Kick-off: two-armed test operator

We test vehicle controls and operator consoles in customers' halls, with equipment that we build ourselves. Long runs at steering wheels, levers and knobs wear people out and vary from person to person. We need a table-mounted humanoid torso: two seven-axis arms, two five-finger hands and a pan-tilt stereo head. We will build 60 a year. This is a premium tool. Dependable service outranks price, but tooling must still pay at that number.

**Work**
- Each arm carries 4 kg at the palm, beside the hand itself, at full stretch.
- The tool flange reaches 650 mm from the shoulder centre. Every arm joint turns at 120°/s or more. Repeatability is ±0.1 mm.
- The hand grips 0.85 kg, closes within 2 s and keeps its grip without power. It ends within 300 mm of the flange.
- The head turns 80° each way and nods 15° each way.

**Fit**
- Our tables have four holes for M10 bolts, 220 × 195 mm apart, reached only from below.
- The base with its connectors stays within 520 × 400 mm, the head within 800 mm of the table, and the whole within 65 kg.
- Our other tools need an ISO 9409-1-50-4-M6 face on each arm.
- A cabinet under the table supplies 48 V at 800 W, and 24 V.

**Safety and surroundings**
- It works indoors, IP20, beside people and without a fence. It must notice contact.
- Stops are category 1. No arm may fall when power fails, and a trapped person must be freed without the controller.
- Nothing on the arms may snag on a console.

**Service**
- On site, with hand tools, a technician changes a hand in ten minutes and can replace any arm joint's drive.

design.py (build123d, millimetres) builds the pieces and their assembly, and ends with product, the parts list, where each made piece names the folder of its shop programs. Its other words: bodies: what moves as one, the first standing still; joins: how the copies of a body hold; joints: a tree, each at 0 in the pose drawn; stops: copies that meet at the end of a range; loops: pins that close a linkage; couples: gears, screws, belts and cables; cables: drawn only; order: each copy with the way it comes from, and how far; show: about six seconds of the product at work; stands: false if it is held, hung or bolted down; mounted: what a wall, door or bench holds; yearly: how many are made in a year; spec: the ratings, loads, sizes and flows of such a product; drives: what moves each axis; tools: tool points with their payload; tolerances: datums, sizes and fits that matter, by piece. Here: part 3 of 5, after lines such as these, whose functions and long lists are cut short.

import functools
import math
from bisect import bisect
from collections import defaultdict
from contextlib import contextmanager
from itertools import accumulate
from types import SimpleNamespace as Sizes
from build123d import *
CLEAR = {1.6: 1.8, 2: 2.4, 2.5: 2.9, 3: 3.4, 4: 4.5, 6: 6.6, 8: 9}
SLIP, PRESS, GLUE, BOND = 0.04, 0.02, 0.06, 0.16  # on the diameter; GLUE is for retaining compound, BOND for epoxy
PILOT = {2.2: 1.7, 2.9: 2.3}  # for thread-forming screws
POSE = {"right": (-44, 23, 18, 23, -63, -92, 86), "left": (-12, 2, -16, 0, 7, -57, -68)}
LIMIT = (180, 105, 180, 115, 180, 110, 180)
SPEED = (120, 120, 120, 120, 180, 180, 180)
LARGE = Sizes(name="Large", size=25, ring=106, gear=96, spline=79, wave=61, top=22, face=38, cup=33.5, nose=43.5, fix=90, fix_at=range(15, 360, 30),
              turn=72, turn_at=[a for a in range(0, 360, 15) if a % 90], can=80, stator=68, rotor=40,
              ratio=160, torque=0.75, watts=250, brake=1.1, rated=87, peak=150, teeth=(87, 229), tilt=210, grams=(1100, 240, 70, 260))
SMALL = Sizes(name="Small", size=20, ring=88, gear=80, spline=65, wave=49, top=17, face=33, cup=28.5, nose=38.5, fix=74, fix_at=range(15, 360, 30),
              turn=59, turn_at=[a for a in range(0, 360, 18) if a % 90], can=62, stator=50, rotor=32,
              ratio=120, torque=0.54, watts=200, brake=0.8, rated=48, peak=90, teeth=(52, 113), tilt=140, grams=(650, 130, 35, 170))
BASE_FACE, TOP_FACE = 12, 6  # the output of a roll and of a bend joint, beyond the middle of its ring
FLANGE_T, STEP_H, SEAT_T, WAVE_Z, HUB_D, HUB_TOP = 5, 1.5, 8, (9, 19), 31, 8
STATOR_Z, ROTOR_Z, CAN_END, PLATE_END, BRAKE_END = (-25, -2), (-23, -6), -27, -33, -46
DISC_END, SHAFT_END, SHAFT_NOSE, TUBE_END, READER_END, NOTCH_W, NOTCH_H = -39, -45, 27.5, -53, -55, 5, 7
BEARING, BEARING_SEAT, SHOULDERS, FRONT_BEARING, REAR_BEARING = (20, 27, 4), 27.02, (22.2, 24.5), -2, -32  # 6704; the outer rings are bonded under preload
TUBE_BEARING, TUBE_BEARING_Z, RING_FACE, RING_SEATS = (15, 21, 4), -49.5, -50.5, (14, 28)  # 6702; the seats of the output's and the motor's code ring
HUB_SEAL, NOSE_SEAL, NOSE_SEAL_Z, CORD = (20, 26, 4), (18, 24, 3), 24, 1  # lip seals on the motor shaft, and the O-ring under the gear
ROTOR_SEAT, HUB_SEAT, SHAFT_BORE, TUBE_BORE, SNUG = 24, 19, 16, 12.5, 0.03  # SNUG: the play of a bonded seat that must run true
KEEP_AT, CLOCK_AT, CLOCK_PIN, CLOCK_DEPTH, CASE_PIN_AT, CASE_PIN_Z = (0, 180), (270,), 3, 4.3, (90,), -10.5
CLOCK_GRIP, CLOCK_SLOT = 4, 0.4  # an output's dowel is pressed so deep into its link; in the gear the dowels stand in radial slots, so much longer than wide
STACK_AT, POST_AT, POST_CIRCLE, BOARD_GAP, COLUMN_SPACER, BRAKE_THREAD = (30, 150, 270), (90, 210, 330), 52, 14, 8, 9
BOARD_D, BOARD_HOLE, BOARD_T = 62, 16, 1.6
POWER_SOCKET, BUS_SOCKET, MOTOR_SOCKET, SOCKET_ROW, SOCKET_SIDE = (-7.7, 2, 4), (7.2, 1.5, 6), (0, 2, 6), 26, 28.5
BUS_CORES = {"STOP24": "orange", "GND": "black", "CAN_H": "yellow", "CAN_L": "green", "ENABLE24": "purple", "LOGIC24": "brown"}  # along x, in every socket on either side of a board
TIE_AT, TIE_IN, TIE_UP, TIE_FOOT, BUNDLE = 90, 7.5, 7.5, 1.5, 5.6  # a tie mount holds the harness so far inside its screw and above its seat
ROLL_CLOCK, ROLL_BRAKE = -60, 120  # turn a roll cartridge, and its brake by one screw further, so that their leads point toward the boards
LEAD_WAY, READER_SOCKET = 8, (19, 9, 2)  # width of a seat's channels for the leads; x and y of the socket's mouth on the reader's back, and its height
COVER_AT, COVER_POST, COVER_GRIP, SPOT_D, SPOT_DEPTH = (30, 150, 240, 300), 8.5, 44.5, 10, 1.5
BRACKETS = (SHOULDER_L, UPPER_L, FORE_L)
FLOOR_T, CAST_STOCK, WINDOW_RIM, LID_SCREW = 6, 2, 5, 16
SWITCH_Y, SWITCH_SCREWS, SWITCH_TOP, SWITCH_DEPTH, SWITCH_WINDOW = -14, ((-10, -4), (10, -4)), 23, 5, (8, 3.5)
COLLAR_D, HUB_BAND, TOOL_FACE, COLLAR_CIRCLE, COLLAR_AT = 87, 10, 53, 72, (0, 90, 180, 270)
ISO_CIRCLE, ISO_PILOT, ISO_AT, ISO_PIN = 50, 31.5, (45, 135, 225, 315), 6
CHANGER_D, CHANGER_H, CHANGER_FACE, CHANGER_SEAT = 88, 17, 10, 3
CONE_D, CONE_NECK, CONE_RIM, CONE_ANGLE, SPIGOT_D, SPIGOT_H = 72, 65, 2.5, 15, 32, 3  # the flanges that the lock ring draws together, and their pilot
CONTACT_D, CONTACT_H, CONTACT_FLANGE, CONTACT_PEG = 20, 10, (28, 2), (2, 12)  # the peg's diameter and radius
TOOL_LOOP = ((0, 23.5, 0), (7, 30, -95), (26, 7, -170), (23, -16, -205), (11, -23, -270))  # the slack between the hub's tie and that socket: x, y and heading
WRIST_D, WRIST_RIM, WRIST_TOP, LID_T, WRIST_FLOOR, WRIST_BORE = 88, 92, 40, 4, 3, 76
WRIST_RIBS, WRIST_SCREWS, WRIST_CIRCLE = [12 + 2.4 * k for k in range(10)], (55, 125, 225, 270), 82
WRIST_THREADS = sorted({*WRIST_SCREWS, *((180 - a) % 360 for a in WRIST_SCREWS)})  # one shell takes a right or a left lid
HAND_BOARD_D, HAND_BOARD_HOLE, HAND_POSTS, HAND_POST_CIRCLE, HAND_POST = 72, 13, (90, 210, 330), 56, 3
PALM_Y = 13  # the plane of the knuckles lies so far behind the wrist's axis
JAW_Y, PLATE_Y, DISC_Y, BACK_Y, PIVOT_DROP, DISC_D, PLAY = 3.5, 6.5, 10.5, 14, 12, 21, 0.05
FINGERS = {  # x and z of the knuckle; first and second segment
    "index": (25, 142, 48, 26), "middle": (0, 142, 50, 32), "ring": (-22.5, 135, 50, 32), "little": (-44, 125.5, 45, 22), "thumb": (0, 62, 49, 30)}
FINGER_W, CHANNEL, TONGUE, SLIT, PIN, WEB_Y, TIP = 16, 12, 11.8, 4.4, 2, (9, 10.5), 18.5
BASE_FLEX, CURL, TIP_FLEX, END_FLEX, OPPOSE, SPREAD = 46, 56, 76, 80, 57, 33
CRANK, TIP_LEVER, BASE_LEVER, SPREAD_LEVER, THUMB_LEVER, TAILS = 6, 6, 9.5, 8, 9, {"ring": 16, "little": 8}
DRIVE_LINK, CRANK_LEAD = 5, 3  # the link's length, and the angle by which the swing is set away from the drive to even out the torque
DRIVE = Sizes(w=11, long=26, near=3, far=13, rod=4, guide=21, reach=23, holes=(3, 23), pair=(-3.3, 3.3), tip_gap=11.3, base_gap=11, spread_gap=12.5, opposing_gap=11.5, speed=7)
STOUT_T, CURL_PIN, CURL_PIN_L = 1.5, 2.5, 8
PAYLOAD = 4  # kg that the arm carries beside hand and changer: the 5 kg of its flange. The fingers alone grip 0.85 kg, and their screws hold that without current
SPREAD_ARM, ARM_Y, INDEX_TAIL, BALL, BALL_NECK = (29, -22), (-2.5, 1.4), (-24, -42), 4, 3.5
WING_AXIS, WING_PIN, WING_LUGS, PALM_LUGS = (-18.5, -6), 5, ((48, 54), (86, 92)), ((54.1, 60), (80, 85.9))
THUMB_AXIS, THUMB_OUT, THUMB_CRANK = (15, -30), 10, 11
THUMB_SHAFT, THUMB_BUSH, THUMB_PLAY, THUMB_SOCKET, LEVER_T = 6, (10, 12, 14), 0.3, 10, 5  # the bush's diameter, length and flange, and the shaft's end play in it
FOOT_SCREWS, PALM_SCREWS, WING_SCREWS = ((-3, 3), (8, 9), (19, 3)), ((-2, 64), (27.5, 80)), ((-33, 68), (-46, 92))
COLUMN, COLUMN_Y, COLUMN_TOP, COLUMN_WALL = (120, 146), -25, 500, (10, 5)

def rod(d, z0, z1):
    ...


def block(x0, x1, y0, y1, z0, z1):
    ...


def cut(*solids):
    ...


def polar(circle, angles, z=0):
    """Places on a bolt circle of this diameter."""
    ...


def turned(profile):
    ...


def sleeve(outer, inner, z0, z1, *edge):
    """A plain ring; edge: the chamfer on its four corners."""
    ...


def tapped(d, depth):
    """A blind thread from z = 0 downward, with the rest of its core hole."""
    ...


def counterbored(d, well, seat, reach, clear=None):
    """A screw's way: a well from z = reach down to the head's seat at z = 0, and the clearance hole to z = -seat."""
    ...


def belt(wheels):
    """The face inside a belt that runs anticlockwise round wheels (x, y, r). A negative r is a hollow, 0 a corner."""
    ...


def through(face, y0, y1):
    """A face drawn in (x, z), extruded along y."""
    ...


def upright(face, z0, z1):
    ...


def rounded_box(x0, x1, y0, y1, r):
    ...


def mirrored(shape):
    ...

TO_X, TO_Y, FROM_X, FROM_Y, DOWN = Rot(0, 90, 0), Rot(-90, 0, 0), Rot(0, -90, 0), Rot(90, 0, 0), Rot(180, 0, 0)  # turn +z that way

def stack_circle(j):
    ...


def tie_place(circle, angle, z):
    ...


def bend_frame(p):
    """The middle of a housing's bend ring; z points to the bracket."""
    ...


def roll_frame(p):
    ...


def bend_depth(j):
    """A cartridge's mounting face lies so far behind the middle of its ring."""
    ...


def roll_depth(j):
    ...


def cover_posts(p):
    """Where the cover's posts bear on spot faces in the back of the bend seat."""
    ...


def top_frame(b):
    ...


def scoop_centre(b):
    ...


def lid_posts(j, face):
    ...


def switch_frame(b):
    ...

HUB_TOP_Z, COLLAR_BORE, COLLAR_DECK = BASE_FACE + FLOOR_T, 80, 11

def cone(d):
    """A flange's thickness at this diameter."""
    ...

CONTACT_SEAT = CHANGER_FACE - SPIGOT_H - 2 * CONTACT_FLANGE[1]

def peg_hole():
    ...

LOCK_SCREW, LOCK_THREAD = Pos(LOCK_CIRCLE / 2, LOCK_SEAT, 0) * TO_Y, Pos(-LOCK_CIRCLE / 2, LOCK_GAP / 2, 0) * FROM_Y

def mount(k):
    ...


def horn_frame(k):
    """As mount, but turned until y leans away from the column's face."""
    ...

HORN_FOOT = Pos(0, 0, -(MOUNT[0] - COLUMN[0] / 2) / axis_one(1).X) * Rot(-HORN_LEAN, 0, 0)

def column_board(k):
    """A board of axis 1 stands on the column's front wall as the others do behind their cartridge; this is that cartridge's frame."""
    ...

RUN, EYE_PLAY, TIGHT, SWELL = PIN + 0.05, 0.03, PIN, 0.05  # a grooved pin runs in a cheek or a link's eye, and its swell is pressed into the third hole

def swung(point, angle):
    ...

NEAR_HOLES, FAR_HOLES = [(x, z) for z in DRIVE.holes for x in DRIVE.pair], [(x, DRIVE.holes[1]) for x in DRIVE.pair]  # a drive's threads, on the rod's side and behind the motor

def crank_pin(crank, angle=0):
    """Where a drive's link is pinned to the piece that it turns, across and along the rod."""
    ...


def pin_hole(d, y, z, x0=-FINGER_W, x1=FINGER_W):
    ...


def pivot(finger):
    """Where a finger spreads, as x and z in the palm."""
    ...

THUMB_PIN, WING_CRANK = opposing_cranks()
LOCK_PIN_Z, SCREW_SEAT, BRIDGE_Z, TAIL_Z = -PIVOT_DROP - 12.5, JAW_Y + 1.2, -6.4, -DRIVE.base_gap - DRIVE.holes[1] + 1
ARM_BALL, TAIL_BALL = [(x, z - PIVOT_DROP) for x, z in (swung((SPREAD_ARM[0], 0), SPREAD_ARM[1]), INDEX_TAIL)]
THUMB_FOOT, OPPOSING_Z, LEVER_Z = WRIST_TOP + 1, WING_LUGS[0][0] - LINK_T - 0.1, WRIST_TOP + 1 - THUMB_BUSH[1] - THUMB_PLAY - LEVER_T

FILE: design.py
def thumb_bush():
    (d, length, flange), bore = THUMB_BUSH, THUMB_SHAFT / 2 + 0.02
    return turned([(bore, THUMB_FOOT - length, 0.3), (d / 2, THUMB_FOOT - length, 0.4), (d / 2, WRIST_TOP), (flange / 2, WRIST_TOP), (flange / 2, THUMB_FOOT), (bore, THUMB_FOOT, 0.3)])


# ---------------------------------------------------------------- palm, wing and wrist
PALM_EDGE, WING_EDGE, COVER_Z, FOOT_TOP = -11, -13.5, 55, WRIST_TOP + 12
COVER_SEAT = PLATE_Y + 2
SPREAD_DRIVE = (pivot("little")[0] + SPREAD_LEVER, PLATE_Y - DRIVE.far, pivot("little")[1] - DRIVE.spread_gap)


def lug(finger):
    """The wheels of an outline that runs toward -x over the lug on which a finger spreads."""
    x, z = pivot(finger)
    return [(x + 6.5, z - 1.5, -2), (x, z, 4.5), (x - 6.5, z - 1.5, -2)]


def from_back(points, y=0):
    return [Pos(x, y, z) * TO_Y for x, z in points]


SPREAD_SCREWS = from_back([(SPREAD_DRIVE[0] + x, SPREAD_DRIVE[2] - z) for x, z in FAR_HOLES], PLATE_Y + 1.5)


def make_right_palm():
    shoulder, (hx, hy), r = pivot("middle")[1] - 3.5, WING_AXIS, WING_PIN
    with BuildPart() as part:
        add(through(belt([(-9, WRIST_TOP, 0), (24, WRIST_TOP, 0), (30, FOOT_TOP, -6), (23, 76, 14), (34, shoulder - 3, 3), *lug("index"), *lug("middle"), (PALM_EDGE, shoulder, 0), (PALM_EDGE, FOOT_TOP + 2, 0),
                          (-9, FOOT_TOP, 0)]), PLATE_Y, BACK_Y))
        add([block(-9, 24, -3, PLATE_Y, WRIST_TOP, FOOT_TOP), block(-9, PALM_EDGE + 6, -3, PLATE_Y, FOOT_TOP, PALM_LUGS[0][0]), through(rounded_box(-7, 31, 72, 112, 6), BACK_Y, BACK_Y + 1)])
        for z0, z1 in PALM_LUGS:
            add([block(hx - r, PALM_EDGE + 6, hy - r, hy + r, z0, z1), block(PALM_EDGE, PALM_EDGE + 6, hy, PLATE_Y, z0, z1)])
        cut(block(-30, 50, DISC_Y, 20, pivot("middle")[1] - DISC_D / 2 - 1, 150), Pos(hx, hy) * rod(WING_PIN + 0.03, 0, 100))
        with Locations(from_back([pivot("index"), pivot("middle")])):
            cut(rod(3.03, 0, 20))
        with Locations(from_back([(0, FINGERS["middle"][1] + LOCK_PIN_Z)])):
            cut(rod(TIGHT, 0, 20))
        with Locations(from_back(PALM_SCREWS, COVER_SEAT)):
            cut(counterbored(2, 4.6, 2, 10))
        with Locations([Pos(x, y, WRIST_TOP) * DOWN for x, y in FOOT_SCREWS]):
            cut(tapped(3, 8))
    return part.part


def make_left_palm():
    return mirrored(make_right_palm())


WING_CURVE = (-14, 92, 40)


def make_right_palm_wing():
    """The part of the palm that carries ring and little finger and turns toward the thumb."""
    (hx, hy), r, (lx, lz), (rx, rz) = WING_AXIS, WING_PIN, pivot("little"), pivot("ring")
    (low, high), clear = WING_LUGS, DISC_D / 2 + 1
    with BuildPart() as part:
        add(through(belt([(WING_EDGE, low[0], 0), (WING_EDGE, rz - 3.5, 0), *lug("ring"), (rx - 9.5, rz - 6.5, 3), *lug("little"), (lx - 7, lz - 6.5, 3), WING_CURVE, (-27, low[0] + 4, 4)]), PLATE_Y, BACK_Y))
        add([block(hx + WING_CRANK[0] - 2.8, WING_EDGE, hy + WING_CRANK[1] - 2.8, PLATE_Y, *low), block(hx - r, WING_EDGE, hy - r, PLATE_Y, *high), Pos(-28, 0, 66) * TO_Y * rod(20, BACK_Y, BACK_Y + 1)])
        cut(through(belt([(lx, lz, clear), (rx, rz, clear), (rx + 15, rz + 10, clear), (lx - 18, lz + 4, clear)]), DISC_Y, 20))
        cut(Pos(hx, hy) * rod(WING_PIN - PRESS, 0, 100), Pos(hx + WING_CRANK[0], hy + WING_CRANK[1]) * rod(TIGHT, *low))
        with Locations(from_back([pivot("ring"), pivot("little")])):
            cut(rod(3.03, 0, 20))
        with Locations(from_back(WING_SCREWS, COVER_SEAT)):
            cut(counterbored(2, 4.6, 2, 10))
        with Locations(SPREAD_SCREWS):
            cut(counterbored(1.6, 3.5, 2, 10))
    return part.part


def make_left_palm_wing():
    return mirrored(make_right_palm_wing())


def hand_cover(wheels, front, top, screws, windows):
    """A shallow shell with a rounded edge, open toward the fingers."""
    wall = 1.5
    with BuildPart() as part:
        add(through(belt(wheels), front, PLATE_Y))
        fillet(part.faces().sort_by(Axis.Y)[0].edges(), 4)
        with BuildPart(mode=Mode.SUBTRACT) as room:
            add(through(belt([(x, z, r - wall) for x, z, r in wheels]), front + wall, PLATE_Y))
            fillet(room.faces().sort_by(Axis.Y)[0].edges(), 4 - wall)
        cut(block(-80, 80, -40, 20, top, 200), *windows)
        with Locations(from_back(screws)):
            add(rod(5, front + 1, PLATE_Y))
            cut(rod(PILOT[2.2], PLATE_Y - 6, PLATE_Y))
    return part.part


def make_right_palm_cover():
    windows = [block(-20, PALM_EDGE + 6.4, -11.4, 10, z0 - 0.4, z1 + 0.4) for z0, z1 in PALM_LUGS] + [block(2, 24, -11.5, -6.5, 50, 60), block(-15, -5, -9.5, 10, 85, 130)]
    return hand_cover([(-5.5, COVER_Z + 5, 5), (21, COVER_Z + 17, 17), (33, 140, 5), (-5.5, 140, 5)], -15.5, 126, PALM_SCREWS, windows)


def make_left_palm_cover():
    return mirrored(make_right_palm_cover())


def make_right_wing_cover():
    windows = [block(-31, -20, -9, 10, 96, 120), block(-38, -29, -7, -1, 55, 66)]
    return hand_cover([(-31.5, 65, 5), (-31.5, 125, 5), (-48.5, 125, 5), (-25.5, 90, 28), (-36, 65, 5)], -12, 108, WING_SCREWS, windows)


def make_left_wing_cover():
    return mirrored(make_right_wing_cover())


WRIST_RIM_Z, WRIST_FACE, RIB_GROOVE = WRIST_TOP - LID_T, CHANGER_FACE - CHANGER_H, (1.3, 0.8)


def wrist_profile():
    pilot, end = (SPIGOT_D - SLIP) / 2, WRIST_FACE - SPIGOT_H
    return [(CONTACT_D / 2, end, 0.4), (pilot, end, 0.5), (pilot, WRIST_FACE), (CONE_D / 2, WRIST_FACE, 0.3), (CONE_D / 2, 0), (WRIST_D / 2, 0, 0.6), (WRIST_D / 2, WRIST_RIM_Z, 0.3),
            (WRIST_BORE / 2, WRIST_RIM_Z, 0.4), (WRIST_BORE / 2, WRIST_FLOOR), (CONTACT_D / 2, WRIST_FLOOR)]


def wrist_neck():
    """The groove behind the cone flange, from its mouth down the cone, along the root and up the shoulder."""
    return [*((d / 2, WRIST_FACE + cone(d)) for d in (CONE_D + 1, CONE_NECK)), (CONE_NECK / 2, 0), ((CONE_D + 1) / 2, 0)]


def wrist_grooves():
    """Between the cooling ribs, each as floor radius, z and width."""
    return [(WRIST_D / 2 - RIB_GROOVE[1], z, RIB_GROOVE[0]) for z in WRIST_RIBS]


def make_hand_wrist():
    with BuildPart() as part:
        add(turned(wrist_profile()))
        cut(turned(wrist_neck()), peg_hole(), *(sleeve(100, 2 * r, z, z + w) for r, z, w in wrist_grooves()))
        with Locations(polar(WRIST_CIRCLE, WRIST_THREADS, WRIST_RIM_Z)):
            cut(tapped(2.5, 7))
        with Locations(polar(HAND_POST_CIRCLE, HAND_POSTS, WRIST_FLOOR)):
            cut(tapped(2.5, 6.5))
        with Locations(polar(ISO_CIRCLE, (0,))):
            cut(rod(ISO_PIN + SNUG, WRIST_FACE, WRIST_FLOOR))
    return part.part


def wrist_lid_profile():
    pilot = (WRIST_BORE - SLIP) / 2
    return [(0, WRIST_RIM_Z - 1), (pilot, WRIST_RIM_Z - 1, 0.3), (pilot, WRIST_RIM_Z), (WRIST_RIM / 2, WRIST_RIM_Z, 0.4), (WRIST_RIM / 2, WRIST_TOP, 0.8), (0, WRIST_TOP)]


LID_WAY, LID_WAYS = 10, ((20, -9.2), (6, -9.2), (-30.5, -3.5), (31, -20.5))  # for index, middle finger, wing and thumb; a lead passes its grommet with the plug on
OPPOSING_DRIVE = Plane((THUMB_AXIS[0] - DRIVE.opposing_gap, THUMB_AXIS[1] + THUMB_LEVER, WRIST_RIM_Z - 1 - DRIVE.near), (0, 1, 0), (1, 0, 0)).location  # under the lid
OPPOSING_SCREWS = [OPPOSING_DRIVE * Pos(x, DRIVE.near + 3, -z) * TO_Y for x, z in NEAR_HOLES]


def make_right_wrist_lid():
    with BuildPart() as part:
        add(turned(wrist_lid_profile()))
        with Locations(polar(WRIST_CIRCLE, WRIST_SCREWS)):
            cut(rod(CLEAR[2.5], 0, WRIST_TOP))
        with Locations((0, PALM_Y, 0)):
            cut(*(Pos(x, y) * rod(LID_WAY, 0, WRIST_TOP) for x, y in LID_WAYS), *(Pos(x, y) * rod(CLEAR[3], 0, WRIST_TOP) for x, y in FOOT_SCREWS))
            cut(Pos(*THUMB_AXIS) * rod(THUMB_BUSH[0] - 0.03, 0, WRIST_TOP), *(at * counterbored(1.6, 3.3, 4, 3) for at in OPPOSING_SCREWS))
    return part.part


def make_left_wrist_lid():
    return mirrored(make_right_wrist_lid())

def grommet():
    """Its head lies on the wrist's lid, and its barb springs out below."""
    r, under = LID_WAY / 2, -LID_T - 1
    return turned([(r - 1, under - 1.5), (r - 0.2, under - 1.5), (r + 0.5, under), (r, under), (r, 0), (r + 1, 0), (r + 1, 0.8, 0.3), (r - 1, 0.8, 0.3)])


def make_hand_board():
    with BuildPart() as part:
        with BuildSketch():
            Circle(HAND_BOARD_D / 2)
            Circle(HAND_BOARD_HOLE / 2, mode=Mode.SUBTRACT)
            with Locations(polar(HAND_POST_CIRCLE, HAND_POSTS)):
                Circle(1.35, mode=Mode.SUBTRACT)
        extrude(amount=BOARD_T)
    return part.part


def drive_threads():
    return [*(Pos(x, DRIVE.near, -z) * TO_Y for x, z in NEAR_HOLES), *(Pos(x, -DRIVE.far, -z) * FROM_Y for x, z in FAR_HOLES)]


def finger_drive():
    """Motor and lead screw lie side by side in one case, with the gears behind them; z runs along the rod from the front face."""
    with BuildPart() as part:
        add(upright(rounded_box(-DRIVE.w / 2, DRIVE.w / 2, -DRIVE.far, DRIVE.near, 1), -DRIVE.long, 0))
        cut(rod(DRIVE.rod + 0.05, -DRIVE.guide, 0))
        with Locations(drive_threads()):
            cut(rod(1.6, -3.5, 0))
    return part.part


def drive_rod():
    """About the pin in its fork; 11 or more of it stay in the case."""
    r, fork = DRIVE.rod / 2, STOUT_T / 2 + PLAY
    with BuildPart() as part:
        add(rod(DRIVE.rod, -DRIVE.reach, r))
        cut(block(-fork, fork, -r, r, -r - 0.3, r), pin_hole(TIGHT, 0, 0))
    return part.part


def ball_pin():
    """About its ball; the shank is swelled by its grooves."""
    with BuildPart() as part:
        Sphere(BALL / 2)
        add(turned([(0, 0), (0.75, 0), (0.75, BALL_NECK - 0.5), (1.5, BALL_NECK - 0.5), (1.5, BALL_NECK), ((PIN + SWELL) / 2, BALL_NECK), ((PIN + SWELL) / 2, BALL_NECK + 2.8, 0.2), (0, BALL_NECK + 2.8)]))
    return part.part


def spread_balls(spread, wing, index):
    """The middles of the two balls at these angles."""
    def ball(finger, at, y, angle):
        return Pos(pivot(finger)[0], 0, pivot(finger)[1]) * Rot(0, angle, 0) * Pos(at[0], y - BALL_NECK, at[1] + PIVOT_DROP)
    return Pos(*WING_AXIS) * Rot(0, 0, wing) * Pos(*WING_AXIS).inverse() * ball("little", ARM_BALL, ARM_Y[0], -spread), ball("index", TAIL_BALL, JAW_Y, index)


def ball_span(*angles):
    first, second = spread_balls(*angles)
    return (second.position - first.position).length


def ball_link(k):
    """A rod along z with a cup snapped on each ball; the first cup is turned to the middle of the wing's swing. k is -1 in a left hand."""
    length, cup = ball_span(0, 0, 0), BALL / 2 + 0.8
    with BuildPart() as part:
        add(rod(2, 0, length))
        for at in (Rot(0, 0, -k * OPPOSE / 2), Pos(0, 0, length)):
            with Locations(at * TO_Y):
                Sphere(cup)
                Sphere(BALL / 2 + 0.03, mode=Mode.SUBTRACT)
                cut(turned([(0, 0), (2.5 * cup, cup), (0, cup)]))  # the mouth is 6% narrower than the ball
    return part.part


# ---------------------------------------------------------------- standard parts
HEADS = {1.6: (3, 1.5), 2: (3.8, 1.5), 2.5: (4.5, 2), 3: (5.5, 2.5), 4: (7, 3), 6: (10, 5), 8: (13, 6)}  # head and key


def hexagon(flats, z0, z1):
    return upright(belt([(*swung((flats / math.sqrt(3), 0), 60 * k), 0) for k in range(6)]), z0, z1)


def cap_screw(d, length):
    head, key = HEADS[d]
    with BuildPart() as part:
        add(turned([(0, -length), (d / 2, -length, 0.12 * d), (d / 2, 0), (head / 2, 0), (head / 2, d, 0.1 * d), (0, d)]))
        cut(hexagon(key, 0.45 * d, d))
    return part.part


def button_screw(length):
    with BuildPart() as part:
        add(turned([(0, -length), (2, -length, 0.5), (2, 0), (3.8, 0), (3.8, 0.3), (3.4, 0.9), (1.6, 2.2), (0, 2.2)]))
        cut(hexagon(2.5, 0.9, 2.2))
    return part.part


def tapping_screw(d, length):
    with BuildPart() as part:
        add(turned([(0, -length), (0.1 * d, -length), (d / 2, 0.8 * d - length), (d / 2, 0), (0.95 * d, 0), (0.95 * d, 0.45 * d), (0.62 * d, 0.83 * d), (0, 0.83 * d)]))
        cut(block(-0.4 * d, 0.4 * d, -0.1 * d, 0.1 * d, 0.4 * d, d), block(-0.1 * d, 0.1 * d, -0.4 * d, 0.4 * d, 0.4 * d, d))
    return part.part


def dowel(d, length):
    return turned([(0, 0), (d / 2, 0, 0.1 * d), (d / 2, length, 0.1 * d), (0, length)])


def grooved_pin(d, length, link=0):
    """A link's pin is swelled by its grooves below a link of that thickness, a pivot pin next to its head."""
    r, swell = d / 2, (d + SWELL) / 2
    shank = [(swell, -length, 0.2), (swell, -link - 0.2), (r, -link - 0.1), (r, 0)] if link else [(r, -length, 0.2), (r, DISC_Y - BACK_Y + 0.2), (swell, DISC_Y - BACK_Y + 0.4), (swell, 0)]
    return turned([(0, -length), *shank, (0.85 * d, 0), (0.85 * d, 0.35 * d, 0.1 * d), (0, 0.35 * d)])


def hinge_pin(length, start):
    """Swelled by its grooves over half of its length, from start on."""
    r, swell, end = PIN / 2, (PIN + SWELL) / 2, start + length / 2
    return turned([(0, 0), (r, 0, 0.2), (r, start), (swell, start + 0.3), (swell, end - 0.3), (r, end), (r, length, 0.2), (0, length)])


def standoff(d, flats, height, stud):
    """Stands on z = 0 with its stud below."""
    with BuildPart() as part:
        add([hexagon(flats, 0, height), rod(d, -stud, 0)])
        cut(rod(d, height - min(height - 0.5, 9), height))
    return part.part


def thin_nut():
    with BuildPart() as part:
        add(hexagon(24, 0, 8))
        cut(rod(16, 0, 8))
    return part.part


# ---------------------------------------------------------------- where every copy stands, in the order of assembly
PLACES, BODIES, STEPS = defaultdict(list), defaultdict(list, frame=[]), [[]]
JOINS, JOINTS, STOPS, LOOPS, COUPLES, DRIVES, TOOLS, CABLES = [], [], [], [], [], [], [], []
X, Y, Z, MINUS_X, MINUS_Y, MINUS_Z = (1, 0, 0), (0, 1, 0), (0, 0, 1), (-1, 0, 0), (0, -1, 0), (0, 0, -1)
HERE = Location()


def spot(at, point=(0, 0, 0)):
    return list((at * Pos(*point)).position)


def heading(at, way=Z):
    return list(((at * Pos(*way)).position - at.position).normalized())


def put(piece, body, *places, way=Z, travel=40, path=(), join=None, together=False):
    """Adds copies to a body, as one step; they come from that way in their own frame. Gives the first one's name."""
    names = [f"{piece}-{len(PLACES[piece]) + n + 1}" for n in range(len(places))]
    PLACES[piece] += places
    BODIES[body] += names
    JOINS.extend([name, *join] for name in names if join)
    if together:
        STEPS[-1][-1]["put"] += names
    else:
        moves = {"path": [[Vector(move).length * v for v in heading(places[0], move)] for move in path]} if path else {"from": heading(places[0], way), "travel": travel}
        STEPS[-1].append({"put": names, **(moves if STEPS[-1] else {})})
    return names[0]


def fasten(piece, body, at, holes, **how):
    return put(piece, body, *(at * hole for hole in holes), **how)


@contextmanager
def aside(name, at, way, travel):
    """What is put within is built on the bench, and then goes in as one."""
    STEPS.append([])
    yield
    steps = STEPS.pop()
    STEPS[-1] += [{"group": name, "steps": steps}, {"put": ["@" + name], **({"from": heading(at, way), "travel": travel} if STEPS[-1] else {})}]


def hinge(name, on, moves, at, axis, limits=None, pose=0):
    JOINTS.append({"name": name, "type": "hinge", "on": on, "moves": moves, "at": spot(at), "axis": heading(at, axis), **({"range": [round(v - pose, 1) for v in limits]} if limits else {})})


def cable(d, colour, *stations):
    """Each station: body, frame, point and direction in that frame."""
    CABLES.append({"d": d, "finish": colour, "through": [[body, spot(at, point), heading(at, way)] for body, at, point, way in stations]})


def along(body, at, *points):
    return [(body, at, *point) for point in points]


def cores(d, plug, colours, lay):
    """The single cores of a plug, each as diameter, colour, place in the plug's row and place in the round bundle."""
    x, pitch, poles = plug
    return [(d, f"{colour} plastic", x + pitch * (n - (poles - 1) / 2), place) for n, (colour, place) in enumerate(zip(colours, lay))]


def bundle(wires, *stations, side=X):
    """Cores without a sheath. They are laid round; at a station marked FLAT they lie in a row along side."""
    for d, colour, pole, lay in wires:
        run = []
        for body, at, point, way, *flat in stations:
            up = Vector(way).cross(Vector(side)).normalized()
            u, v = (pole, 0) if flat else lay
            run.append((body, at, tuple(Vector(point) + up.cross(Vector(way)).normalized() * u + up * v), way))
        cable(d, colour, *run)


# ---------------------------------------------------------------- arms
# All leads in the arms are fine-stranded FEP cores of the kind made for robots. Nothing sheathes them, so that they slide on each other where a joint twists them:
# half a turn in a tube strains the outermost by 0.3 %. 1.5 is 0.5 mm2, two cores to each pole of 48 V and to each phase; 1.1 is 0.25 mm2.
# The plugs are under 12 wide and 2 thick, and pass the tubes one after the other
POWER = cores(1.5, POWER_SOCKET, ("black", "red", "red", "black"), ((-1.8, 0.8), (-1.8, -0.8), (-0.5, 1.7), (-0.5, -1.7)))
BUS = cores(1.1, BUS_SOCKET, BUS_CORES.values(), ((-0.3, 0), (0.7, 0.6), (0.7, -0.6), (1, 1.8), (1, -1.8), (1.9, 0)))
PHASES = cores(1.5, MOTOR_SOCKET, ("red", "red", "white", "white", "blue", "blue"), [(u, v) for u in (-1.5, 0, 1.5) for v in (-0.75, 0.75)])
HAND_BUS = [(d, colour, pole - BUS_SOCKET[0], lay) for (d, colour, pole, lay), net in zip(BUS, BUS_CORES) if net != "ENABLE24"]  # its rows lie about x = 0
HARNESS, FLAT, BEND_R, TURN_R, PLUG_H = POWER + BUS, True, 11, 5, 1.2


def board_backs(*spacers):
    """Heights of the undersides of the boards behind a cartridge."""
    return [READER_END - sum(spacers[:n + 1]) - n * BOARD_T for n in range(len(spacers))]


def on_top(back):
    """The height of a plug on a board's top side."""
    return back - BOARD_T - PLUG_H


def drive_boards(body, at, *spacers):
    """The boards behind a cartridge, on their spacers; gives the places of the screws' heads."""
    for z, height in zip(board_backs(*spacers), spacers):
        fasten(f"Spacer {height}", body, at, polar(POST_CIRCLE, POST_AT, z), way=MINUS_Z)
        put("Drive board", body, at * Pos(0, 0, z) * DOWN)
    return [hole * DOWN for hole in polar(POST_CIRCLE, POST_AT, z - BOARD_T)]


def tie(body, at, screw, travel=25):
    put("Tie mount", body, at, travel=travel)
    put(f"Screw M3x{screw}", body, at * Pos(0, 0, TIE_FOOT), travel=travel)


def clock_dowel(body, at, j, face, link):
    """Pressed into the link on the bench, so that no press force passes through the gear's bearing."""
    fasten("Dowel 3x8", body, at, polar(j.turn, CLOCK_AT, face - CLOCK_GRIP), way=MINUS_Z, travel=20, join=(link, "press"))


def cartridge(side, axis, j, at, fixed, output, turn, spacer=0):
    """A joint's drive, built on the bench and screwed into its link; turn: how its output stands. At a bend the case moves and the output stays, and two boards stand behind it;
    a roll has a tie for the harness. Both ends of the shaft are open to the press while brake disc and wave generator go on. All screws of an arm are set with thread locker."""
    name, n, bend = f"{side} axis {axis + 1}", j.name, axis % 2
    rotor, turned_at, rings = f"{name} rotor", at * Rot(0, 0, turn), []
    with aside(f"{name} cartridge", at, Z, 140):
        housing = put(f"{n} motor housing", fixed, at)
        fasten("Dowel 3x16", fixed, at, polar(j.fix, CASE_PIN_AT, CASE_PIN_Z), join=(housing, "press"))
        coil = put(f"{n} stator", fixed, at, way=MINUS_Z, join=(housing, "glue"))
        put("Wave spring", fixed, at * Pos(0, 0, FRONT_BEARING + BEARING[2]), way=MINUS_Z)
        with aside(f"{name} shaft", at, MINUS_Z, 70):
            shaft = put("Motor shaft", rotor, at)
            magnets = put(f"{n} rotor", rotor, at, way=MINUS_Z, travel=50, join=(shaft, "glue"))
            for z, way in ((FRONT_BEARING, Z), (REAR_BEARING, MINUS_Z)):
                put("Bearing inner ring", rotor, at * Pos(0, 0, z), way=way, join=(shaft, "press"))
                rings.append(put("Bearing outer ring", fixed, at * Pos(0, 0, z), together=True))
        JOINS.extend([[rings[0], housing, "glue"], [rings[1], put(f"{n} rear plate", fixed, at, way=MINUS_Z), "glue"]])
        put(f"{n} brake", fixed, at, way=MINUS_Z)
        put(f"{n} brake disc", rotor, at, together=True, join=(shaft, "press"))
        fasten("Screw M3x25", fixed, at, [hole * DOWN for hole in polar(stack_circle(j), STACK_AT, BRAKE_END)])
        put("Hub seal", fixed, at * Pos(0, 0, HUB_TOP - HUB_SEAL[2]), join=(housing, "press"))
        put(f"{n} O-ring", fixed, at * Pos(0, 0, 0.4 * CORD))
        case = put(f"{n} gear case", fixed, at)
        spline = put(f"{n} gear output", output, turned_at, together=True)
        wave = put(f"{n} wave generator", rotor, at, together=True, join=(shaft, "press"))
        fasten(f"Screw M3x{j.top + 3}", fixed, at, polar(j.fix, KEEP_AT, j.top))
        put("Nose seal", output, at * Pos(0, 0, NOSE_SEAL_Z), join=(spline, "press"))
        tube = put(f"{n} cable tube", output, at, travel=110, join=(spline, "glue"))
        hub = put("Encoder hub", rotor, at, way=MINUS_Z, join=(shaft, "glue"))
        put("Tube bearing outer ring", rotor, at * Pos(0, 0, TUBE_BEARING_Z), way=MINUS_Z, join=(hub, "glue"))
        put("Tube bearing inner ring", output, at * Pos(0, 0, TUBE_BEARING_Z), together=True, join=(tube, "glue"))
        put("Motor code ring", rotor, at, way=MINUS_Z, join=(hub, "glue"))
        put("Output code ring", output, at, way=MINUS_Z, join=(tube, "glue"))
        put("Encoder reader", fixed, at, way=MINUS_Z)
        if bend:
            fasten(f"Screw M3x{5 * math.ceil((spacer + 32) / 5)}", fixed, at, drive_boards(fixed, at, spacer, BOARD_GAP), travel=60)
        else:
            tied = POST_AT[-1] if axis else TIE_AT
            fasten("Screw M3x16", fixed, at, [hole * DOWN for hole in polar(POST_CIRCLE, [a for a in POST_AT if a != tied], READER_END)], travel=25)
            tie(fixed, at * tie_place(POST_CIRCLE, tied, READER_END) * DOWN, 16)
    fasten(f"Screw M3x{j.top + FLANGE_T + SEAT_T}", fixed, at, polar(j.fix, j.fix_at, j.top), travel=50)
    hinge(rotor, fixed, rotor, at, Z)
    COUPLES.append({"follows": rotor, "drive": name, "ratio": j.ratio if bend else -j.ratio, "between": [wave, case if bend else spline], "unit": True})
    DRIVES.append({"joint": name, "by": [coil, magnets], "rated": j.rated, "peak": j.peak, "speed": SPEED[axis], "brake": True})


def unit_leads(j):
    """Where the leads of motor, reader and brake leave a cartridge and turn to its back."""
    r, notch, reader = j.can / 2, CAN_END + NOTCH_H / 2, READER_END - READER_SOCKET[2] / 2
    out = max(r + TURN_R + 1, SOCKET_SIDE + 10)
    return ([((j.stator / 2, 0, notch), X), ((out, 0, notch + r - out), MINUS_Z)],
            [((*READER_SOCKET[:2], reader), X), ((SOCKET_SIDE + 1, READER_SOCKET[1], reader), X), ((SOCKET_SIDE + TURN_R + 1, READER_SOCKET[1], reader - TURN_R), MINUS_Z)],
            [((-r, 0, DISC_END - 1), MINUS_X), ((-out, 0, DISC_END - 1 + r - out), MINUS_Z)])


def lay_leads(motor, reader, brake):
    bundle(PHASES, *motor, side=Y)
    cable(1.5, "grey plastic", *reader)
    cable(1.5, "blue plastic", *brake)


def unit_plugs(back):
    """The same three leads as they enter their sockets."""
    return ((SOCKET_SIDE, 0, on_top(back)), MINUS_X, FLAT), ((SOCKET_SIDE, 0, back + 1.5), MINUS_X), ((-SOCKET_SIDE, 0, on_top(back) - 0.3), X)


def release_plug(back):
    return [((-SOCKET_SIDE - 4, -4, back + 1.5), Y), ((-SOCKET_SIDE, 0, back + 1.5), X)]


def over_board(back):
    """From the harness's sockets on a board's top side, back over them to its middle."""
    z = on_top(back)
    return [((0, -SOCKET_ROW, z), MINUS_Y, FLAT), ((0, -SOCKET_ROW - TURN_R, z - TURN_R), MINUS_Z, FLAT), ((0, -SOCKET_ROW, z - 2 * TURN_R), Y, FLAT), ((0, -BEND_R + 3, z - 2 * TURN_R + 1), Y)]


def backward(stations):
    return [(point, tuple(-c for c in way), *flat) for point, way, *flat in reversed(stations)]


def shoulder_leads(k):
    """The leads of axis 1, through the shoulder mount to its board in the column."""
    back, foot = board_backs(COLUMN_SPACER)[0], horn_frame(k) * HORN_FOOT
    lay_leads(*([*along("frame", horn_rear(k), *start, ((x, y, -90), MINUS_Z)), ("frame", foot, (x / 2, y + 8, -COLUMN_WALL[0] / 2), (0, -0.1, -1)),
                 *along("frame", column_board(k), ((math.copysign(out, x), 0, end[0][2] - 12), Z), end)]
                for start, end, (x, y, out) in zip(unit_leads(LARGE), unit_plugs(back), ((34, -3, 37), (32, 9, 42), (-34, 0, 37)))))


def pear_leads(body, at, p):
    """The bend cartridge's leads to the first board, the roll cartridge's to the second, and the link between the two."""
    rear, roll = at * bend_frame(p) * Pos(0, 0, -bend_depth(p.bend)), at * roll_frame(p) * Rot(0, 0, ROLL_CLOCK) * Pos(0, 0, -roll_depth(p.roll))
    first, second = board_backs(p.spacer, BOARD_GAP)
    (motor, reader, brake), ends = unit_leads(p.bend), unit_plugs(first)
    out, post = motor[-1][0][0], -0.4 * p.bend.fix
    turn = on_top(first) + out - SOCKET_SIDE
    lay_leads(along(body, rear, *motor, ((out, 0, turn), MINUS_Z), ends[0]),
              along(body, rear, *reader[:2], ((SOCKET_SIDE + TURN_R + 1, READER_SOCKET[1] / 2, (READER_END + first) / 2), (0, -READER_SOCKET[1], first - READER_END + 2)), ends[1]),
              along(body, rear, *brake, ((-out, 0, turn), MINUS_Z), ends[2]))
    (motor, reader, brake), ends = unit_leads(p.roll), unit_plugs(second)
    lay_leads([*along(body, roll, *motor), *along(body, rear, ((SOCKET_SIDE + 9.5, -14, second + 14), (0.2, 1, -0.4)), ((SOCKET_SIDE + 8.5, 0, second + 4), (-0.2, 0, -1)), ends[0])],
              [*along(body, roll, *reader), *along(body, rear, ((SOCKET_SIDE + 3, post + 4, second + 22), (0.2, 1, -0.6)), ((SOCKET_SIDE + 5, -8, second + 7), (0, 1, -0.6)), ends[1])],
              [*along(body, roll * Rot(0, 0, ROLL_BRAKE), *brake), *along(body, rear, ((-SOCKET_SIDE - 3, post, second + 11), (-0.4, 1, -0.3)), ((-SOCKET_SIDE - 7, -9, second + 2), (0, 1, -0.6)), ends[2])])
    gap = (second + PLUG_H - on_top(first)) / 2
    bundle(HARNESS, *along(body, rear, ((0, -SOCKET_ROW, second + PLUG_H), MINUS_Y, FLAT), ((0, -SOCKET_ROW + gap, on_top(first) + gap), Z, FLAT), ((0, -SOCKET_ROW, on_top(first)), Y, FLAT)))


def bracket_way(body, at, b):
    """From the roll joint's tube through the bracket and its two ties to the bend joint's tube."""
    r, lift, knee = b.pear.bend.turn / 2 - TIE_IN, FLOOR_T + TIE_UP, scoop_centre(b) + Vector(1, -1).normalized() * (b.scoop + b.wall + 6)
    y, z = b.pear.side + TOP_FACE + lift, BASE_FACE + lift
    return along(body, at, ((0, 0, z - BEND_R), Z), ((0, BEND_R, z), Y), ((0, r + TIE_IN, z), Y), ((0, knee.X, knee.Y), (0, 1, 1)), ((0, y, b.reach - r - TIE_IN), Z),
                 ((0, y, b.reach - BEND_R), Z), ((0, y - BEND_R, b.reach), MINUS_Y))


def pear_way(body, at, p, row=0):
    """From the sockets under the first board through the roll cartridge's tie to its tube."""
    y, z = p.side - bend_depth(p.bend) + board_backs(p.spacer)[0] + PLUG_H, p.neck - roll_depth(p.roll) + READER_END - TIE_UP
    return along(body, at, ((row, y, SOCKET_ROW), Z, FLAT), ((0, TIE_IN - POST_CIRCLE / 2 - 1.5, z), Y), ((0, -TIE_UP - 1, z), Y), ((0, 0, z + TIE_UP + 1), Z))


def tool_way(body, at):
    """From the last tube through the hub's tie and once round inside the collar, so that the changer can be lifted off and unplugged."""
    z, plug = HUB_TOP_Z + TIE_UP, TOOL_FACE + CONTACT_SEAT + CONTACT_FLANGE[1] - CONTACT_H
    loop = [(body, at * Pos(x, y, z + n) * Rot(0, 0, turn), (0, 0, 0), Y) for n, (x, y, turn) in enumerate([*TOOL_LOOP, (0, -BEND_R, 0)])]
    return [*along(body, at, ((0, 0, z - BEND_R), Z), ((0, BEND_R, z), Y)), *loop, *along(body, at, ((0, 0, z + len(TOOL_LOOP) + BEND_R), Z, FLAT), ((0, 0, plug), Z, FLAT))]


def horn_rear(k):
    return horn_frame(k) * Pos(0, 0, -roll_depth(LARGE))


def arm(side, k):
    """Everything from the first joint ring to the hand. The harness is threaded, tied and plugged before lids and covers close; it is held at both ends of each tube."""
    at, q, parent, z = mount(k), POSE[side], "frame", READER_END - TIE_UP
    run = [*along("frame", column_board(k), *over_board(board_backs(COLUMN_SPACER)[0])), ("frame", horn_frame(k) * HORN_FOOT, (0, 8, -COLUMN_WALL[0] / 2), (0, 0.7, 1)),
           *along("frame", horn_rear(k), ((0, POST_CIRCLE / 2 + 6, z - BEND_R), Z), ((0, POST_CIRCLE / 2 - 5, z), MINUS_Y), ((0, TIE_UP + 1, z), MINUS_Y), ((0, 0, READER_END + 1), Z))]
    for n, b in enumerate(BRACKETS):
        p, j, roll, bend = b.pear, b.pear.bend, 2 * n, 2 * n + 1
        link, pear = f"{side} link {roll + 1}", f"{side} link {bend + 1}"
        at = at * Rot(0, 0, q[roll])
        hinge(f"{side} axis {roll + 1}", parent, link, at, Z, (-LIMIT[roll], LIMIT[roll]), q[roll])
        with aside(f"{side} {b.name.lower()} bracket", at, Z, 40):
            casting = put(f"{b.name} bracket", link, at)
            clock_dowel(link, at, j, BASE_FACE, casting)
            clock_dowel(link, at * top_frame(b), j, TOP_FACE, casting)
        fasten("Screw M3x12", link, at, polar(j.turn, j.turn_at, BASE_FACE + FLOOR_T), travel=25)
        tie(link, at * tie_place(j.turn, TIE_AT, BASE_FACE + FLOOR_T), 6, 15)
        put(f"{b.name} inner lid", link, at, travel=25)
        fasten("Screw M2.5x16", link, at, [post * Pos(0, 0, LID_SCREW - 5) for post in lid_posts(j, BASE_FACE)], travel=25)
        top, switch, bracket_at = at * top_frame(b), at * switch_frame(b), at
        at = at * Pos(0, 0, b.reach) * Rot(0, q[bend], 0)
        hinge(f"{side} axis {bend + 1}", link, pear, at, Y, (-LIMIT[bend], LIMIT[bend]), q[bend])
        child, rear, backs = f"{side} link {bend + 2}", at * bend_frame(p) * Pos(0, 0, -bend_depth(j)), board_backs(p.spacer, BOARD_GAP)
        with aside(f"{side} {p.name.lower()}", at, MINUS_Y, 30):
            casting = put(f"{p.name} housing", pear, at)
            cartridge(side, bend, j, rear, pear, link, -q[bend], p.spacer)
            cartridge(side, bend + 1, p.roll, at * roll_frame(p) * Rot(0, 0, ROLL_CLOCK) * Pos(0, 0, -roll_depth(p.roll)), pear, child, q[bend + 1] - ROLL_CLOCK)
            put(f"{j.name} joint ring", pear, at * bend_frame(p), join=(casting, "glue"))
            put(f"{p.roll.name} joint ring", pear, at * roll_frame(p), join=(casting, "glue"))
        fasten("Screw M3x12", link, top, polar(j.turn, j.turn_at, TOP_FACE + FLOOR_T))
        tie(link, top * tie_place(j.turn, TIE_AT, TOP_FACE + FLOOR_T), 6)
        with aside(f"{side} {b.name.lower()} lid", top, Z, 30):
            put(f"{b.name} outer lid", link, bracket_at)
            put("Release switch", link, switch, way=MINUS_Z)
            fasten("Screw M2x6", link, switch, [Pos(x, y, SWITCH_TOP + 2) for x, y in SWITCH_SCREWS])
        fasten("Screw M2.5x16", link, top, [post * Pos(0, 0, LID_SCREW - 5) for post in lid_posts(j, TOP_FACE)])
        put("Strain relief", pear, rear * Pos(0, 0, backs[1] - BOARD_T) * DOWN, travel=15, join=(f"Drive board-{len(PLACES['Drive board'])}", "snap"))
        put(f"{p.name} cover", pear, at, way=MINUS_Y, travel=100)
        fasten("Screw M3x50", pear, at, [post * Pos(0, 0, COVER_GRIP) for post in cover_posts(p)], travel=80)
        pear_leads(pear, at, p)
        for x, back in zip((-0.6, 0.6), backs):
            cable(1, "blue plastic", (link, switch, (x, -4.7, SWITCH_TOP - 5), MINUS_Z), (link, top, (x, -4.7, TOP_FACE), MINUS_Z),
                  *along(pear, rear, ((x, -4.7, TUBE_END + 5), MINUS_Z), ((x, -4.7, back + 8), MINUS_Z), ((-6, -6, back + 3.5), MINUS_X), ((-SOCKET_SIDE, -8, back + 2), MINUS_X), *release_plug(back)))
        bundle(HARNESS, *run, *bracket_way(link, bracket_at, b), *along(pear, rear, ((0, 0, TUBE_END), MINUS_Z), ((0, 0, on_top(backs[1])), MINUS_Z), *backward(over_board(backs[1]))))
        run = pear_way(pear, at, p)
        pear_at, at, parent = at, at * roll_frame(p), pear
    at, tool = at * Rot(0, 0, q[6]), f"{side} link 7"
    hinge(f"{side} axis 7", parent, tool, at, Z, (-LIMIT[6], LIMIT[6]), q[6])
    with aside(f"{side} tool hub", at, Z, 40):
        clock_dowel(tool, at, SMALL, BASE_FACE, put("Tool hub", tool, at))
    fasten("Screw M3x12", tool, at, polar(SMALL.turn, SMALL.turn_at, HUB_TOP_Z))
    tie(tool, at * tie_place(SMALL.turn, TIE_AT, HUB_TOP_Z), 6)
    collar = put("Tool collar", tool, at)
    fasten("Screw M4x40", tool, at, polar(COLLAR_CIRCLE, COLLAR_AT, TOOL_FACE - 4.5), travel=50)
    face = at * Pos(0, 0, TOOL_FACE)
    fasten("Dowel 6x24", tool, face, polar(ISO_CIRCLE, (0,), -10), join=(collar, "press"))
    with aside(f"{side} changer", face, Z, 40):
        changer = put("Changer", tool, face)
        put("Contact block", tool, face * Pos(0, 0, CONTACT_SEAT), join=(changer, "glue"))
    fasten("Screw M6x12", tool, face, polar(ISO_CIRCLE, ISO_AT, CHANGER_SEAT))
    bundle(HAND_BUS, *pear_way(parent, pear_at, p, BUS_SOCKET[0]), *tool_way(tool, at))  # the 48 V and the enabling 24 V end at the wrist's boards
    wrist = face * Pos(0, 0, CHANGER_H)
    with aside(f"{side} hand", face, Z, 30):
        shell = hand(side, wrist, tool)
    halves = [face * Pos(0, 0, CHANGER_FACE) * Rot(0, 0, angle) for angle in (0, 180)]
    for half in halves:
        JOINS.append([put("Lock half", tool, half, way=Y, travel=50, join=(changer, "clamp")), shell, "clamp"])
    for half in halves:
        put("Screw M3x16", tool, half * LOCK_SCREW, travel=25)
    TOOLS.append({"on": changer, "at": spot(wrist, (0, PALM_Y - 30, FINGERS["ring"][1] - 20)), "payload_kg": PAYLOAD})


# ---------------------------------------------------------------- hands
def solved(error, low, high):
    """The angle between low and high at which a link fits."""
    for _ in range(50):
        mid = (low + high) / 2
        low, high = (mid, high) if error(mid) * error(low) > 0 else (low, mid)
    return round(low, 4)


def follows(angle, behind, ahead, length, flex):
    """The bend of the next joint, which a crossed link ties to this one."""
    def span(a, b):
        return math.dist(swung(behind, -a), tuple(Vector(0, length) + Vector(*swung(ahead, b)))[:2])
    return solved(lambda b: span(angle, b) - span(0, 0), -10, flex + 10)


def linked(a, b, turn_a, crank_a, crank_b, low, high):
    """The turn about b that goes with a turn about a, when a link joins the two cranks."""
    def span(p, q):
        return (Vector(*a) + Vector(*swung(crank_a, p)) - Vector(*b) - Vector(*swung(crank_b, q))).length
    return solved(lambda q: span(turn_a, q) - span(0, 0), low, high)


def rod_place(crank, angle):
    """Where the pin of a drive's rod stands, about the joint that it turns."""
    y, z = crank_pin(crank, angle)
    return Pos(0, crank[0], z - math.sqrt(DRIVE_LINK ** 2 - (y - crank[0]) ** 2))
